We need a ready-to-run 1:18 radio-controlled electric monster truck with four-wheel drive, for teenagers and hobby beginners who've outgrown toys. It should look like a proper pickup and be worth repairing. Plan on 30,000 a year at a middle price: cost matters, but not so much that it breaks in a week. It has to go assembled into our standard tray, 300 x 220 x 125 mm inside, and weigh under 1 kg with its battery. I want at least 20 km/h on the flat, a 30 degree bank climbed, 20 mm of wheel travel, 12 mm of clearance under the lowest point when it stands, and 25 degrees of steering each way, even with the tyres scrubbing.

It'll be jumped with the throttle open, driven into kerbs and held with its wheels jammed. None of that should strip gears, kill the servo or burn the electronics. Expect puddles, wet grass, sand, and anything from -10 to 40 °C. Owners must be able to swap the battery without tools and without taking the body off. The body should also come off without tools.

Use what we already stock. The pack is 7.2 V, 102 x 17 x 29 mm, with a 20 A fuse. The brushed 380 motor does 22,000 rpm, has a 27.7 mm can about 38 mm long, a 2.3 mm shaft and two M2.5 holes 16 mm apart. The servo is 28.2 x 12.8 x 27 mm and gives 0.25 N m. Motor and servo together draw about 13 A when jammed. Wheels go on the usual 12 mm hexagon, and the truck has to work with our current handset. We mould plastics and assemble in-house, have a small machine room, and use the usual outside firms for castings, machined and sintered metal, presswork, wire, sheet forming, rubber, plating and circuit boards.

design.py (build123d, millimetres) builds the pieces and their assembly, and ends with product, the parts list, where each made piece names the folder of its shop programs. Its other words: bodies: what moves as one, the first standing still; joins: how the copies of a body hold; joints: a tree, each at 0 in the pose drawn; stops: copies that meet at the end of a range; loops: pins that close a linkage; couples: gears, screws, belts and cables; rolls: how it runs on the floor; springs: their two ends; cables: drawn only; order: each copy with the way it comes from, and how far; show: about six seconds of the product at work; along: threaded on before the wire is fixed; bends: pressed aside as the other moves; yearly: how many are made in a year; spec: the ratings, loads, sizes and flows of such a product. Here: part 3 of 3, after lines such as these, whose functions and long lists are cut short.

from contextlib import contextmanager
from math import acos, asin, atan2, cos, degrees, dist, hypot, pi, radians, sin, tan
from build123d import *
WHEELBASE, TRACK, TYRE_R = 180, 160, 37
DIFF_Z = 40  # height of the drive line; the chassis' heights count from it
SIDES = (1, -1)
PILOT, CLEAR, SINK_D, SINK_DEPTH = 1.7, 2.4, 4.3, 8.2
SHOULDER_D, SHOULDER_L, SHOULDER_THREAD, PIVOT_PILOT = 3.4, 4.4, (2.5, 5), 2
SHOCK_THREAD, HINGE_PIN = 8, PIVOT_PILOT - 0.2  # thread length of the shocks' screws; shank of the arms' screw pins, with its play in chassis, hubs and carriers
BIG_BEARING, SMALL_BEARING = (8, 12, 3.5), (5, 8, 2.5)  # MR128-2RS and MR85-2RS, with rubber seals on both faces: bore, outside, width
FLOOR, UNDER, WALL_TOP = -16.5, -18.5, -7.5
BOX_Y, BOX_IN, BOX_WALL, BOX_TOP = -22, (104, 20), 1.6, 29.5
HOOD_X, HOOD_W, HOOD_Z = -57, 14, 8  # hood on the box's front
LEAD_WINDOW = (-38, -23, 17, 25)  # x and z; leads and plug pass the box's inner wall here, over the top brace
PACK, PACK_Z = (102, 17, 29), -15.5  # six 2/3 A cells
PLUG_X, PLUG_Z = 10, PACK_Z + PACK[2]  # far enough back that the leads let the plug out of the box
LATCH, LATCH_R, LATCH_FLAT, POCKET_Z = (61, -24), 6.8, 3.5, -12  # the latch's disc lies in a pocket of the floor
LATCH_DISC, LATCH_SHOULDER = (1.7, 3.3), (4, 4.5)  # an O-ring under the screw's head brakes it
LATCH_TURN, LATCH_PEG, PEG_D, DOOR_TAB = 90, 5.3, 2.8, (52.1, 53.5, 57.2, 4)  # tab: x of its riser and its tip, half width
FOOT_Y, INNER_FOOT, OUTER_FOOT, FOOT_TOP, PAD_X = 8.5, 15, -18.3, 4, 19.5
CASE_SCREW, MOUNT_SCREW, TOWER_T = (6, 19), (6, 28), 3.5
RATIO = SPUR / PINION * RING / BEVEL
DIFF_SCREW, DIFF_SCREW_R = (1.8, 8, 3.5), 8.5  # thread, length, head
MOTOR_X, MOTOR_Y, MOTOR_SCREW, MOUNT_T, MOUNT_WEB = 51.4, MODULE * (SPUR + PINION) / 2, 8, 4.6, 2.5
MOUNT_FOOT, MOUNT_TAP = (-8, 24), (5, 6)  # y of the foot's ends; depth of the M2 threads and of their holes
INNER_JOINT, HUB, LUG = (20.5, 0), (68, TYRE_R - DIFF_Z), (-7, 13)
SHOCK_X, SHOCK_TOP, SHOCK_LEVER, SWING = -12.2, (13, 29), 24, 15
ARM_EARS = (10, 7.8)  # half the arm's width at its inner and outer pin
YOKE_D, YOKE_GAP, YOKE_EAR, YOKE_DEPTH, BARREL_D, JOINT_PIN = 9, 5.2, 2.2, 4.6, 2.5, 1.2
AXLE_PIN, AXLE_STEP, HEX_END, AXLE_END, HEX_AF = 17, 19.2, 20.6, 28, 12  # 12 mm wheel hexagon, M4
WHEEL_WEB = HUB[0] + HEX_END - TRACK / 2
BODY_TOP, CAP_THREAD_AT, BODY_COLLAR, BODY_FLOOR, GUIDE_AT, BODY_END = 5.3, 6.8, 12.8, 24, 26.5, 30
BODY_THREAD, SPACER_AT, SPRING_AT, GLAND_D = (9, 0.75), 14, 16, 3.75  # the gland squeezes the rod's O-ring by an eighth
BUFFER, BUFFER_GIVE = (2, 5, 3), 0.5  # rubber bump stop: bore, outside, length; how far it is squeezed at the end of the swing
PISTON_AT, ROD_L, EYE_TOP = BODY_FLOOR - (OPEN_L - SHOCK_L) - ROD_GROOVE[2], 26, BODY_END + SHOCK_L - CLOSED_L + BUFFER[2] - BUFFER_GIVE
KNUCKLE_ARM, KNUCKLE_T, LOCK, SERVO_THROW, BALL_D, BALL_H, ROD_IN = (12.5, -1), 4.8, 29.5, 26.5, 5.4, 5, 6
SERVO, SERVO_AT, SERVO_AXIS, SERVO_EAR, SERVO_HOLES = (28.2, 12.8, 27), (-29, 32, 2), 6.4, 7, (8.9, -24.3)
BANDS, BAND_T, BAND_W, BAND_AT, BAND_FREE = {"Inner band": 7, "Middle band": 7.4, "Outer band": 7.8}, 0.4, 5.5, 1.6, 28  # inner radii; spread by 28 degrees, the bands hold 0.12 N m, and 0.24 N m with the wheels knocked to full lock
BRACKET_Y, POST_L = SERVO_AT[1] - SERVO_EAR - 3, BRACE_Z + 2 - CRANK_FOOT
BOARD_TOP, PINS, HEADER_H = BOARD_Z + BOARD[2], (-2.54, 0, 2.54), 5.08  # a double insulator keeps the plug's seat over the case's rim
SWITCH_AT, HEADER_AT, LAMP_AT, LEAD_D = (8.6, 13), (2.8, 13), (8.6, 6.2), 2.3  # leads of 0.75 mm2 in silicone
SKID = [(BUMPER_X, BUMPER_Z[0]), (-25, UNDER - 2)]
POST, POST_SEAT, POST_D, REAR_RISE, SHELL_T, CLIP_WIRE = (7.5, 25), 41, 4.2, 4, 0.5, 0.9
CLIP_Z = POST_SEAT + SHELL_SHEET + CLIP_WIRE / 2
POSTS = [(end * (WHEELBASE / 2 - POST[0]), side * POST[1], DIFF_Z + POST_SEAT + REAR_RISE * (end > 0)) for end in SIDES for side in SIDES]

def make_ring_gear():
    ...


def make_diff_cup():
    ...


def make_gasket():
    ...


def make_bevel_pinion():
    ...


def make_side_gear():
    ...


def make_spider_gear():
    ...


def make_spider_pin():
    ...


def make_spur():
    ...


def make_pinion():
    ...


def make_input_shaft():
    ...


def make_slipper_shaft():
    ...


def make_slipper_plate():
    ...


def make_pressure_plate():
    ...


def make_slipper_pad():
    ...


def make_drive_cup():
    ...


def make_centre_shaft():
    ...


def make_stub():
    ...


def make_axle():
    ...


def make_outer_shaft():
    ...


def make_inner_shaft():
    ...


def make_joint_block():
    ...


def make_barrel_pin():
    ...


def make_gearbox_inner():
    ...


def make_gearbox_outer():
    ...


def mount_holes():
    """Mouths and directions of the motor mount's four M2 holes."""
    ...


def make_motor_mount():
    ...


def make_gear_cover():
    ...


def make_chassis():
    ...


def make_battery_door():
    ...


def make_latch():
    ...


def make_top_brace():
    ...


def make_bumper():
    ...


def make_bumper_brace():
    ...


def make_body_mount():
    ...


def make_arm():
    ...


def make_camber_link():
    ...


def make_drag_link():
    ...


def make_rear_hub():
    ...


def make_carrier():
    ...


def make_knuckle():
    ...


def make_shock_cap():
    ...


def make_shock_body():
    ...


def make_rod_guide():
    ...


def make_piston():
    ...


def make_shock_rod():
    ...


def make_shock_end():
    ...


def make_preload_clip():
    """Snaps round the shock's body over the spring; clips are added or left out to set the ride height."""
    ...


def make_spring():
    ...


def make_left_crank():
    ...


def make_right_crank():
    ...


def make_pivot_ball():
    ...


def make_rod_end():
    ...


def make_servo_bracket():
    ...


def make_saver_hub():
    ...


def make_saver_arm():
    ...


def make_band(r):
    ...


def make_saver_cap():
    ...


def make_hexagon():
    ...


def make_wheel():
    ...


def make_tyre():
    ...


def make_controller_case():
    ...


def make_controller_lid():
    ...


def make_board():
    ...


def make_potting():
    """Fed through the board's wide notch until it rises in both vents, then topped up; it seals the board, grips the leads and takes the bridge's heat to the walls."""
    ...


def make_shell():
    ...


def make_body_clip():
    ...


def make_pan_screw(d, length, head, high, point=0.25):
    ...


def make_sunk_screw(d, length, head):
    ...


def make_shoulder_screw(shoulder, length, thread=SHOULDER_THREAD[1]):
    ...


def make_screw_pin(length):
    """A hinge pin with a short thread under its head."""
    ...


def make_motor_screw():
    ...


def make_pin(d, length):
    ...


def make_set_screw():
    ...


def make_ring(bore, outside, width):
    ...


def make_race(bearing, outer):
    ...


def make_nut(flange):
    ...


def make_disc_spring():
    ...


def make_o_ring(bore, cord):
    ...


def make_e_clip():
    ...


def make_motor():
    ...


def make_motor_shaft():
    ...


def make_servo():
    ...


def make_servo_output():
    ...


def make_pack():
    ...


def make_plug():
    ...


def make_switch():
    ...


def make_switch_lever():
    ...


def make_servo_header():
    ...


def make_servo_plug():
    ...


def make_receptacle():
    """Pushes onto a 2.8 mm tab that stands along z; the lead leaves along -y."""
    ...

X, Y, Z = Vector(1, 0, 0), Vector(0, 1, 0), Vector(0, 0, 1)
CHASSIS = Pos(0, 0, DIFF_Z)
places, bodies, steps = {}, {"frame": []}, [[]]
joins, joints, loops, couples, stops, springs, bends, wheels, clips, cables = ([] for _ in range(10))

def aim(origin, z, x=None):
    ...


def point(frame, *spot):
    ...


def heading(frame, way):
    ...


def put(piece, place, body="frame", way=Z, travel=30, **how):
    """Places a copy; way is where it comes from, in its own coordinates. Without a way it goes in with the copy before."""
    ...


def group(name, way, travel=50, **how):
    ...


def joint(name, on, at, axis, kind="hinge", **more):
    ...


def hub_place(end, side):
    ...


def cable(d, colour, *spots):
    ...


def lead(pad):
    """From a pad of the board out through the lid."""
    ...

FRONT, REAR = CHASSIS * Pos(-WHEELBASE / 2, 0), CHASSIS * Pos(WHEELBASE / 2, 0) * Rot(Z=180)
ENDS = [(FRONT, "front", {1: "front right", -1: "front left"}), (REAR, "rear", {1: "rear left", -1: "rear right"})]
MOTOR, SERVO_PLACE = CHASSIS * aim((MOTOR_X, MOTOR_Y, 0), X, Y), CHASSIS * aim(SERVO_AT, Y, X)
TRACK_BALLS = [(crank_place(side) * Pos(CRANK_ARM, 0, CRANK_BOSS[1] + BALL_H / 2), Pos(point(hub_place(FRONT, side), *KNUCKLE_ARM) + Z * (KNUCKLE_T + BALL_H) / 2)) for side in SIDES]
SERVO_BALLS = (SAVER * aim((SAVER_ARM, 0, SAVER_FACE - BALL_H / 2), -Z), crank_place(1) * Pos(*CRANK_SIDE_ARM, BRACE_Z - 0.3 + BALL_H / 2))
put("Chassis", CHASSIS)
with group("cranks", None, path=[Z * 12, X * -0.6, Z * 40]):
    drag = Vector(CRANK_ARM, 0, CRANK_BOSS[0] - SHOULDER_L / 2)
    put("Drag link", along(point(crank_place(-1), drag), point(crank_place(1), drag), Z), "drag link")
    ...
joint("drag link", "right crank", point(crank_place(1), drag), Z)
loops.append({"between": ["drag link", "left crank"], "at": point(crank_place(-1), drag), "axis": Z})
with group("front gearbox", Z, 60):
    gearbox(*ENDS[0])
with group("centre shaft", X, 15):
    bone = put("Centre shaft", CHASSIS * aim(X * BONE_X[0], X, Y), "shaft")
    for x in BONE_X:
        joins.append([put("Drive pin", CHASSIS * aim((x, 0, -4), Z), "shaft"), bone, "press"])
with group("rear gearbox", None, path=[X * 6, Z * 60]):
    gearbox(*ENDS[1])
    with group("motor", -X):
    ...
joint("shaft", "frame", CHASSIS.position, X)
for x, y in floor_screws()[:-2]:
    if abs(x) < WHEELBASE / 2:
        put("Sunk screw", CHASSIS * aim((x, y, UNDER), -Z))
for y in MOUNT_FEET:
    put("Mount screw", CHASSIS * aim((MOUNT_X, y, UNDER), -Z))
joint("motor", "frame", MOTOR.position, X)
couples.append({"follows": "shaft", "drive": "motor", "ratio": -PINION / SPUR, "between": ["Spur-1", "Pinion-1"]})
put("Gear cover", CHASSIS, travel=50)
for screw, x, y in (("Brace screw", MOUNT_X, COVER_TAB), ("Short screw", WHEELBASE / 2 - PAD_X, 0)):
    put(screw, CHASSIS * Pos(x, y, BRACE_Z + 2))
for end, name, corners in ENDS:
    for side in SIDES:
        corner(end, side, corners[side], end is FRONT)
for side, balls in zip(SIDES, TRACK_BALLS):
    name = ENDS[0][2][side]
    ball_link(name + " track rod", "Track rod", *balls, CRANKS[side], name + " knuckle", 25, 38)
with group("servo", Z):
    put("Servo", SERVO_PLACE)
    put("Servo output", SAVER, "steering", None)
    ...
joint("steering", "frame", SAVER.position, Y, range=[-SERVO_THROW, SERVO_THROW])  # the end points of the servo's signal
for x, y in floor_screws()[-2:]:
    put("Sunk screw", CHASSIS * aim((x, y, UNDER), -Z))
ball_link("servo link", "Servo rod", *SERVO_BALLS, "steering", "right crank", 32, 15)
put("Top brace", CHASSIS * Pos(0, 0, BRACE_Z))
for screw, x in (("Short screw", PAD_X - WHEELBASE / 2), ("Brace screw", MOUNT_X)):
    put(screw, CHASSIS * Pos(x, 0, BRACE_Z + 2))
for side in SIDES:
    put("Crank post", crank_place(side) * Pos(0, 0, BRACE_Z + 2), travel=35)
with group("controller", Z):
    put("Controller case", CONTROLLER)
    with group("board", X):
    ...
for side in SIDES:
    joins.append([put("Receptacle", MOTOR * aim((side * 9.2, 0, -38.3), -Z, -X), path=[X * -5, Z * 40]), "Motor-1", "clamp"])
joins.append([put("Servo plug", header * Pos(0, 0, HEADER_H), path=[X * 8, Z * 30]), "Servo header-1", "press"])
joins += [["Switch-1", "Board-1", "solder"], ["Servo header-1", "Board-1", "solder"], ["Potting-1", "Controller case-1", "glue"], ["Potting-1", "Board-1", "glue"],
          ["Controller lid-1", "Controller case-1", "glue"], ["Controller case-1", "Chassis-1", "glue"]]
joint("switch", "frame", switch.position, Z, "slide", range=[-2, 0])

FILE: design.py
for end, name, corners in ENDS:
    put("Bumper brace", end * Pos(0, 0, FOOT_TOP), way=-X)
    for side in SIDES:
        put("Short screw", end * Pos(OUTER_FOOT, side * FOOT_Y, FOOT_TOP + 2), travel=7)
    put("Bumper", end, way=-X)
    put("Body mount", end * Pos(POST[0], 0, REAR_RISE * (end is REAR)))
    for side in SIDES:
        put("Sunk screw", end * aim((OUTER_FOOT, side * FOOT_Y, SKID[1][1]), -Z))
        put("Long screw", end * aim((POST[0] + 2, side * MOUNT_SCREW[0], MOUNT_SCREW[1]), X), travel=10)
        wheel, place = corners[side] + " wheel", hub_place(end, side) * aim(Y * (TRACK / 2 - HUB[0]), Y, Z)
        with group(wheel, heading(place, Z)):
            rim = put("Wheel", place, wheel)
            tyre = put("Tyre", place, wheel, travel=45)
        put("Wheel nut", place * Pos(0, 0, WHEEL_WEB + 2), wheel)
        joins.append([tyre, rim, "glue"])
        wheels.append([wheel, tyre])
put("Plug", CHASSIS * Pos(PLUG_X, BOX_Y, PLUG_Z), way=-Z, travel=50)
put("Pack", CHASSIS * Pos(0, BOX_Y, PACK_Z), way=-Z, travel=50)
HOOK = point(CHASSIS, HOOD_X, BOX_Y, FLOOR)
put("Battery door", CHASSIS, turn={"at": HOOK, "axis": Y, "angle": 12}, path=[Vector(4, 0, -0.9), Z * -20])
latch = CHASSIS * aim((*LATCH, POCKET_Z), -Z, X)
put("Latch", latch, "latch")

brake = put("Friction ring", latch * Pos(0, 0, (LATCH_DISC[1] + LATCH_SHOULDER[1]) / 2))
put("Latch screw", latch * Pos(0, 0, LATCH_SHOULDER[1]))
joint("latch", "frame", latch.position, -Z, range=[0, LATCH_TURN], holds_by=[brake, "Latch-1"])  # seen from below, anticlockwise frees the door
stops += [{"joint": "latch", "at": angle, "between": ["Latch-1", "Chassis-1"]} for angle in (0, LATCH_TURN)]
put("Shell", Pos(), "shell", travel=100)
for x, y, z in POSTS:
    clips.append(f"clip {len(clips) + 1}")
    place = aim((x, y, z + CLIP_Z - POST_SEAT), Z * (-1 if x * y > 0 else 1), X * (-1 if x > 0 else 1))
    put("Body clip", place, clips[-1], -X, 12)
    joint(clips[-1], "frame", place.position, heading(place, -X), "slide", range=[0, 12], loose=True)
joint("shell", "frame", (0, 0, 80), Z, "slide", range=[0, 180], loose=True, after={clip: 12 for clip in clips})

# Leads; those of pack and servo come with them
for side, colour, pole, pad in ((1, "red", "plus", "motor b"), (-1, "black", "minus", "motor a")):
    y, plug, x, z = BOX_Y + 3 * side, DIFF_Z + PLUG_Z + 3.6, sum(LEAD_WINDOW[:2]) / 2 + 1.5 * side, DIFF_Z + sum(LEAD_WINDOW[2:]) / 2
    cable(LEAD_D, colour, *lead(pad), *(point(MOTOR, side * 9.2, *spot) for spot in ((-8, -49.5), (-12.5, -47), (-11, -43.3), (-7, -43.1))))
    cable(LEAD_D, colour, (PACK[0] / 2 - 5, y, DIFF_Z + PLUG_Z), (PACK[0] / 2 - 8, y, plug), (PLUG_X + 24, y, plug))
    cable(LEAD_D, colour, *lead(pole), (3.5 - 1.3 * side, 16, 48 + side), (3.5 - 1.3 * side, 9, 58), (-3, 1.3 * side, z), (x + 6, 1.3 * side - 2, z), (x, -8, z), (x, -14, z), (x + 6, y, z - 1), (-10, y, plug), (PLUG_X, y, plug))
for k, (pin, colour) in enumerate(zip(PINS, ("black", "red", "white"))):
    x, y, z = point(header, 0, pin, HEADER_H + 14)
    cable(1, colour, (x, y, z), (x + 2, y, z), (x + 5 - k, y - k, 67), (-4, 20 - k, 72), (-17, 12 - k, 70), (-20.5, 10 - k, 52), point(SERVO_PLACE, SERVO_AXIS, -2, -22 - k))

TRACK_ROD_L, SERVO_ROD_L = (round((a.position - b.position).length - 2 * ROD_IN, 1) for a, b in (TRACK_BALLS[0], SERVO_BALLS))


def copies(piece, shape):
    return [place * shape for place in places[piece]]


if __name__ == "__main__":
    assembly = Compound(children=[
        *copies("Chassis", make_chassis()),  # Chassis
        *copies("Battery door", make_battery_door()),  # Battery door
        *copies("Latch", make_latch()),  # Latch
        *copies("Top brace", make_top_brace()),  # Top brace
        *copies("Gear cover", make_gear_cover()),  # Gear cover
        *copies("Motor mount", make_motor_mount()),  # Motor mount
        *copies("Gearbox inner", make_gearbox_inner()),  # Gearbox inner
        *copies("Gearbox outer", make_gearbox_outer()),  # Gearbox outer
        *copies("Diff cup", make_diff_cup()),  # Diff cup
        *copies("Gasket", make_gasket()),  # Gasket
        *copies("Ring gear", make_ring_gear()),  # Ring gear
        *copies("Bevel pinion", make_bevel_pinion()),  # Bevel pinion
        *copies("Side gear", make_side_gear()),  # Side gear
        *copies("Spider gear", make_spider_gear()),  # Spider gear
        *copies("Spider pin", make_spider_pin()),  # Spider pin
        *copies("Spur", make_spur()),  # Spur
        *copies("Pinion", make_pinion()),  # Pinion
        *copies("Input shaft", make_input_shaft()),  # Input shaft
        *copies("Slipper shaft", make_slipper_shaft()),  # Slipper shaft
        *copies("Slipper plate", make_slipper_plate()),  # Slipper plate
        *copies("Pressure plate", make_pressure_plate()),  # Pressure plate
        *copies("Slipper pad", make_slipper_pad()),  # Slipper pad

        *copies("Drive cup", make_drive_cup()),  # Drive cup
        *copies("Centre shaft", make_centre_shaft()),  # Centre shaft
        *copies("Stub", make_stub()),  # Stub
        *copies("Axle", make_axle()),  # Axle
        *copies("Outer shaft", make_outer_shaft()),  # Outer shaft
        *copies("Inner shaft", make_inner_shaft()),  # Inner shaft
        *copies("Joint block", make_joint_block()),  # Joint block
        *copies("Barrel pin", make_barrel_pin()),  # Barrel pin
        *copies("Arm", make_arm()),  # Arm
        *copies("Camber link", make_camber_link()),  # Camber link
        *copies("Rear hub", make_rear_hub()),  # Rear hub
        *copies("Carrier", make_carrier()),  # Carrier
        *copies("Knuckle", make_knuckle()),  # Knuckle
        *copies("Shock cap", make_shock_cap()),  # Shock cap
        *copies("Shock body", make_shock_body()),  # Shock body
        *copies("Rod guide", make_rod_guide()),  # Rod guide
        *copies("Piston", make_piston()),  # Piston
        *copies("Shock rod", make_shock_rod()),  # Shock rod
        *copies("Shock end", make_shock_end()),  # Shock end
        *copies("Spring", make_spring()),  # Spring
        *copies("Preload clip", make_preload_clip()),  # Preload clip
        *copies("Bump stop", make_ring(*BUFFER)),  # Bump stop
        *copies("Left crank", make_left_crank()),  # Left crank
        *copies("Right crank", make_right_crank()),  # Right crank
        *copies("Drag link", make_drag_link()),  # Drag link
        *copies("Pivot ball", make_pivot_ball()),  # Pivot ball
        *copies("Rod end", make_rod_end()),  # Rod end
        *copies("Servo bracket", make_servo_bracket()),  # Servo bracket
        *copies("Saver hub", make_saver_hub()),  # Saver hub
        *copies("Saver arm", make_saver_arm()),  # Saver arm
        *copies("Saver cap", make_saver_cap()),  # Saver cap
        *copies("Hexagon", make_hexagon()),  # Hexagon
        *copies("Wheel", make_wheel()),  # Wheel
        *copies("Tyre", make_tyre()),  # Tyre
        *copies("Bumper", make_bumper()),  # Bumper
        *copies("Bumper brace", make_bumper_brace()),  # Bumper brace
        *copies("Body mount", make_body_mount()),  # Body mount
        *copies("Controller case", make_controller_case()),  # Controller case
        *copies("Controller lid", make_controller_lid()),  # Controller lid
        *copies("Board", make_board()),  # Board
        *copies("Shell", make_shell()),  # Shell
        *copies("Body clip", make_body_clip()),  # Body clip
        *copies("Inner band", make_band(BANDS["Inner band"])),  # Inner band
        *copies("Middle band", make_band(BANDS["Middle band"])),  # Middle band
        *copies("Outer band", make_band(BANDS["Outer band"])),  # Outer band
        *copies("Motor", make_motor()),  # Motor
        *copies("Motor shaft", make_motor_shaft()),  # Motor shaft
        *copies("Servo", make_servo()),  # Servo
        *copies("Servo output", make_servo_output()),  # Servo output
        *copies("Pack", make_pack()),  # Pack
        *copies("Plug", make_plug()),  # Plug
        *copies("Switch", make_switch()),  # Switch
        *copies("Switch lever", make_switch_lever()),  # Switch lever
        *copies("Servo header", make_servo_header()),  # Servo header
        *copies("Servo plug", make_servo_plug()),  # Servo plug
        *copies("Receptacle", make_receptacle()),  # Receptacle
        *copies("Potting", make_potting()),  # Potting
        *copies("Big bearing outer", make_race(BIG_BEARING, True)),  # Big bearing outer
        *copies("Big bearing inner", make_race(BIG_BEARING, False)),  # Big bearing inner
        *copies("Small bearing outer", make_race(SMALL_BEARING, True)),  # Small bearing outer
        *copies("Small bearing inner", make_race(SMALL_BEARING, False)),  # Small bearing inner
        *copies("Shoulder screw", make_shoulder_screw(SHOULDER_D, SHOULDER_L)),  # Shoulder screw
        *copies("Shock screw", make_shoulder_screw(SHOULDER_D, SHOULDER_L, SHOCK_THREAD)),  # Shock screw
        *copies("Crank post", make_shoulder_screw(SHOULDER_D, POST_L)),  # Crank post
        *copies("Latch screw", make_shoulder_screw(*LATCH_SHOULDER)),  # Latch screw
        *copies("Diff screw", make_sunk_screw(*DIFF_SCREW)),  # Diff screw
        *copies("Short screw", make_pan_screw(2.2, 6.5, 4.2, 1.8, 1.7)),  # Short screw
        *copies("Long screw", make_pan_screw(2.2, 9.5, 4.2, 1.8, 1.7)),  # Long screw
        *copies("Sunk screw", make_sunk_screw(2.2, 9.5, SINK_D)),  # Sunk screw
        *copies("Motor screw", make_motor_screw()),  # Motor screw
        *copies("Side gear screw", make_pan_screw(2, 5, 4, 1.6)),  # Side gear screw
        *copies("Saver screw", make_pan_screw(2, 10, 4, 1.6)),  # Saver screw
        *copies("Pinion screw", make_sunk_screw(2, 6, 4.48)),  # Pinion screw
        *copies("Mount screw", make_sunk_screw(2, 6, 4.48)),  # Mount screw
        *copies("Brace screw", make_pan_screw(2, 6, 4, 1.6)),  # Brace screw
        *copies("Set screw", make_set_screw()),  # Set screw
        *copies("Wheel nut", make_nut(True)),  # Wheel nut
        *copies("Slipper nut", make_nut(False)),  # Slipper nut
        *copies("Disc spring", make_disc_spring()),  # Disc spring
        *copies("Friction ring", make_o_ring(4, 1.5)),  # Friction ring
        *copies("E-clip", make_e_clip()),  # E-clip
        *copies("Rod seal", make_o_ring(2, 1)),  # Rod seal
        *copies("Cap seal", make_o_ring(6, 1)),  # Cap seal
        *copies("Inner pin", make_screw_pin(2 * ARM_EARS[0])),  # Inner pin
        *copies("Outer pin", make_screw_pin(2 * ARM_EARS[1])),  # Outer pin
        *copies("Axle pin", make_pin(1.5, 10)),  # Axle pin
        *copies("Drive pin", make_pin(1.5, 8)),  # Drive pin
        *copies("Joint pin", make_pin(JOINT_PIN, 8)),  # Joint pin
        *copies("Track rod", make_pin(2, TRACK_ROD_L)),  # Track rod
        *copies("Servo rod", make_pin(2, SERVO_ROD_L)),  # Servo rod
    ])


def made(material, finish, *names, **more):
    return {name: {"folder": name.lower().replace(" ", "_"), "material": material, "finish": finish, **more} for name in names}


def unit(bought, material, finish, **more):
    return {"bought": bought, "material": material, "finish": finish, **more}


def thread(male, d, pitch, z0, z1, y=0):
    return {"male": male, "d": d, "pitch": pitch, "from": [0, y, z0], "to": [0, y, z1]}


MOTOR_NAME, SERVO_NAME = "brushed DC motor, 380 size with cooling slots, 7.2 V, 22000 rpm", "waterproof hobby servo 28.2 x 12.8 x 27, 4.8 to 6 V, 0.25 N m"
SWITCH_NAME = "sealed miniature slide switch, IP67, 0.1 A 12 V, 2 mm stroke"
ARMS = [name for name in bodies if name.endswith(" arm")]
product = {
    "name": "1:18 four-wheel-drive electric monster truck",
    "yearly": 30000,
    "pieces": {
        **made("PA6-GF30", "dark grey plastic", "Chassis", "Top brace", "Gearbox inner", "Gearbox outer", "Diff cup", "Rear hub", "Carrier", "Knuckle", "Servo bracket", "Hexagon", "Battery door", "Outer shaft", "Inner shaft"),
        **made("PA6", "dark grey plastic", "Latch", "Gear cover", "Arm", "Camber link", "Left crank", "Right crank", "Drag link", "Rod end", "Saver arm", "Saver cap", "Wheel", "Bumper", "Bumper brace", "Body mount", "Preload clip"),
        **made("PA6", "dark grey plastic", "Shock cap", threads=[thread(False, *BODY_THREAD, CAP_THREAD_AT, BODY_COLLAR)]),
        **made("PA6", "dark grey plastic", "Shock body", threads=[thread(True, *BODY_THREAD, CAP_THREAD_AT + 1.2, BODY_COLLAR - 1.5)]),
        **made("PA6", "dark grey plastic", "Shock end", threads=[thread(False, 2, 0.4, EYE_TOP, EYE_TOP + 5.6)]),
        **made("acetal (POM)", "white plastic", "Ring gear", "Spur", "Joint block", "Rod guide", "Piston", "Saver hub"),
        **made("ABS", "black plastic", "Controller case", "Controller lid"),
        **made("zinc", "zinc", "Slipper plate", "Pressure plate"),
        **made("zinc", "zinc", "Motor mount", threads=[{"male": False, "d": 2, "pitch": 0.4, "from": mouth, "to": mouth + way * MOUNT_TAP[0]} for mouth, way in mount_holes()]),
        **made("alloy steel 42CrMo4", "blackened steel", "Bevel pinion", "Side gear", "Spider gear", "Spider pin", "Stub"),
        **made("alloy steel 42CrMo4", "blackened steel", "Axle", threads=[thread(True, 4, 0.7, HEX_END, AXLE_END)]),
        **made("free-cutting steel 11SMnPb30", "blackened steel", "Input shaft", "Slipper shaft", "Drive cup"),
        **made("cold-heading steel C10C", "zinc steel", "Centre shaft", "Barrel pin", "Pivot ball"),
        **made("cold-heading steel C10C", "nickel", "Shock rod", threads=[thread(True, 2, 0.4, ROD_L - 5, ROD_L)]),
        **made("brass C360", "brass", "Pinion"),
        **made("spring steel", "red paint", "Spring"),
        **made("spring steel", "zinc steel", *BANDS, "Body clip", flexible=True),
        **made("rubber NR", "black rubber", "Tyre"),
        **made("rubber NBR", "black rubber", "Gasket", "Bump stop"),
        **made("cork", "cork", "Slipper pad"),  # resin-bonded cork friction sheet
        **made("FR4", "green", "Board"),
        **made("PC", "#e6e8ea plastic", "Shell"),
        "Motor": unit(MOTOR_NAME, "steel", "zinc steel", grams=70, threads=[thread(False, 2.5, 0.45, 0, -3, side * MOTOR_SCREW) for side in SIDES]),
        "Motor shaft": unit(MOTOR_NAME, "steel", "steel", grams=0.5),
        "Servo": unit(SERVO_NAME, "PA6", "black plastic", grams=19),
        "Servo output": unit(SERVO_NAME, "brass", "brass", grams=0.7, threads=[thread(False, 2, 0.4, 3.2, -1)]),
        "Pack": unit("Ni-MH battery pack 7.2 V 1200 mAh, six 2/3 A cells, with a 20 A fuse link", "steel", "dark blue plastic", grams=135),
        "Plug": unit("two-pole 3.5 mm bullet connector, mated pair, 60 A", "PA6", "blue plastic", grams=5),
        "Switch": unit(SWITCH_NAME, "steel", "zinc steel", grams=0.4),
        "Switch lever": unit(SWITCH_NAME, "acetal (POM)", "black plastic", grams=0.04),
        "Servo header": unit("elevated pin header 1x3, 2.54 mm pitch, straight, double insulator 5.08 high", "brass", "black plastic", grams=0.2),
        "Servo plug": unit("three-pole plug of the servo's lead, 2.54 mm pitch", "PA6", "black plastic", grams=0.4),
        "Receptacle": unit("insulated flag receptacle 2.8 x 0.5, spring clip, 15 A", "brass", "blue plastic", grams=0.4),
        "Potting": unit("two-part polyurethane potting resin", "resin", "clear", grams=5),
        **{f"{size} bearing {ring}": unit(name, "bearing steel 100Cr6", "steel") for size, name in (("Big", "ball bearing MR128-2RS 8 x 12 x 3.5"), ("Small", "ball bearing MR85-2RS 5 x 8 x 2.5")) for ring in ("outer", "inner")},
        **{name: unit(f"socket shoulder screw for plastics, shoulder {d} x {length}, thread-forming 2.5 x {run}", "steel", "zinc steel", threads=[thread(True, 2.5, -0.8, -length, -length - run)])
           for name, d, length, run in (("Shoulder screw", SHOULDER_D, SHOULDER_L, SHOULDER_THREAD[1]), ("Shock screw", SHOULDER_D, SHOULDER_L, SHOCK_THREAD), ("Crank post", SHOULDER_D, POST_L, SHOULDER_THREAD[1]), ("Latch screw", *LATCH_SHOULDER, SHOULDER_THREAD[1]))},
        "Diff screw": unit("countersunk tapping screw for plastics 1.8 x 8", "steel", "zinc steel", threads=[thread(True, 1.8, -0.64, -0.9, -8)]),
        "Short screw": {"bought": "TAPPING 2.2x6.5"},
        "Long screw": {"bought": "TAPPING 2.2x9.5"},
        "Sunk screw": unit("countersunk tapping screw for plastics 2.2 x 9.5", "steel", "zinc steel", threads=[thread(True, 2.2, -0.8, -1.1, -9.5)]),
        # The next seven screws go into metal with thread lock, which is not listed as a join
        "Motor screw": {"bought": "ISO4762 M2.5x5"},
        "Side gear screw": {"bought": "ISO7045 M2x5"},
        "Saver screw": {"bought": "ISO7045 M2x10"},
        "Pinion screw": {"bought": "ISO10642 M2x6"},
        "Mount screw": {"bought": "ISO10642 M2x6"},
        "Brace screw": {"bought": "ISO7045 M2x6"},
        "Set screw": {"bought": "ISO4026 M2.5x3"},
        "Wheel nut": unit("serrated flange nut M4, class 8, zinc plated", "steel", "zinc steel", threads=[thread(False, 4, 0.7, 0, 4.6)]),
        "Slipper nut": {"bought": "ISO10511 M4"},
        "Disc spring": unit("disc spring DIN 2093 C, 8 x 4.2 x 0.2, 39 N", "spring steel", "blackened steel", flexible=True),
        "Friction ring": {"bought": "ORING 4x1.5"},
        "E-clip": {"bought": "DIN6799 1.5"},
        "Rod seal": {"bought": "ORING 2x1"},
        "Cap seal": {"bought": "ORING 6x1"},
        **{name: unit(f"hardened screw pin {HINGE_PIN:g} x {2 * ear:g}, thread-forming 2.5 under its socket head", "steel", "zinc steel", threads=[thread(True, 2.5, -0.8, 0, -3.4)]) for name, ear in zip(("Inner pin", "Outer pin"), ARM_EARS)},
        "Axle pin": {"bought": "ISO2338 1.5x10"},
        "Drive pin": unit("grooved pin ISO 8740 1.5 x 8", "steel", "steel"),
        "Joint pin": unit("hardened centre-knurled pin 1.2 x 8", "steel", "steel"),
        **{name: unit(f"threaded rod M2 x {length}", "steel", "zinc steel", threads=[thread(True, 2, -0.4, 0, length)]) for name, length in (("Track rod", TRACK_ROD_L), ("Servo rod", SERVO_ROD_L))},
    },
    "bodies": bodies, "joins": joins, "joints": joints, "loops": loops, "couples": couples, "stops": stops, "springs": springs, "bends": bends, "cables": cables, "order": steps[0],
    "rolls": {"along": [-1, 0, 0], "wheels": wheels, "driven_by": "rear left wheel"},
    "show": [{"move": {"roll": 2 * pi * TYRE_R, "motor": 360 * RATIO, "steering": 0, **dict.fromkeys(ARMS, 0)}, "seconds": 1.5, "steady": True},
             *({"move": {"steering": angle}, "seconds": 0.6} for angle in (SERVO_THROW, -SERVO_THROW, 0)),
             {"move": dict.fromkeys(clips, 12), "seconds": 0.4}, {"move": {"shell": 180}, "seconds": 1},
             *({"move": dict.fromkeys(ARMS[1::2], angle), "seconds": 0.6} for angle in (SWING, 0))],
    # Work: twice what the front tyres take to scrub round at rest. Load: the slipper's torque, rounded up
    "spec": {"size": [266, 199, 110], "grams": 855, "volts": 7.2,
             "work": [{"drive": "steering", "by": "motor", "out": "front left knuckle", "travel": 50, "newtons": 120, "rated": 250}],
             "loads": [{"joint": "shaft", "newton_metres": 0.25}]},
}
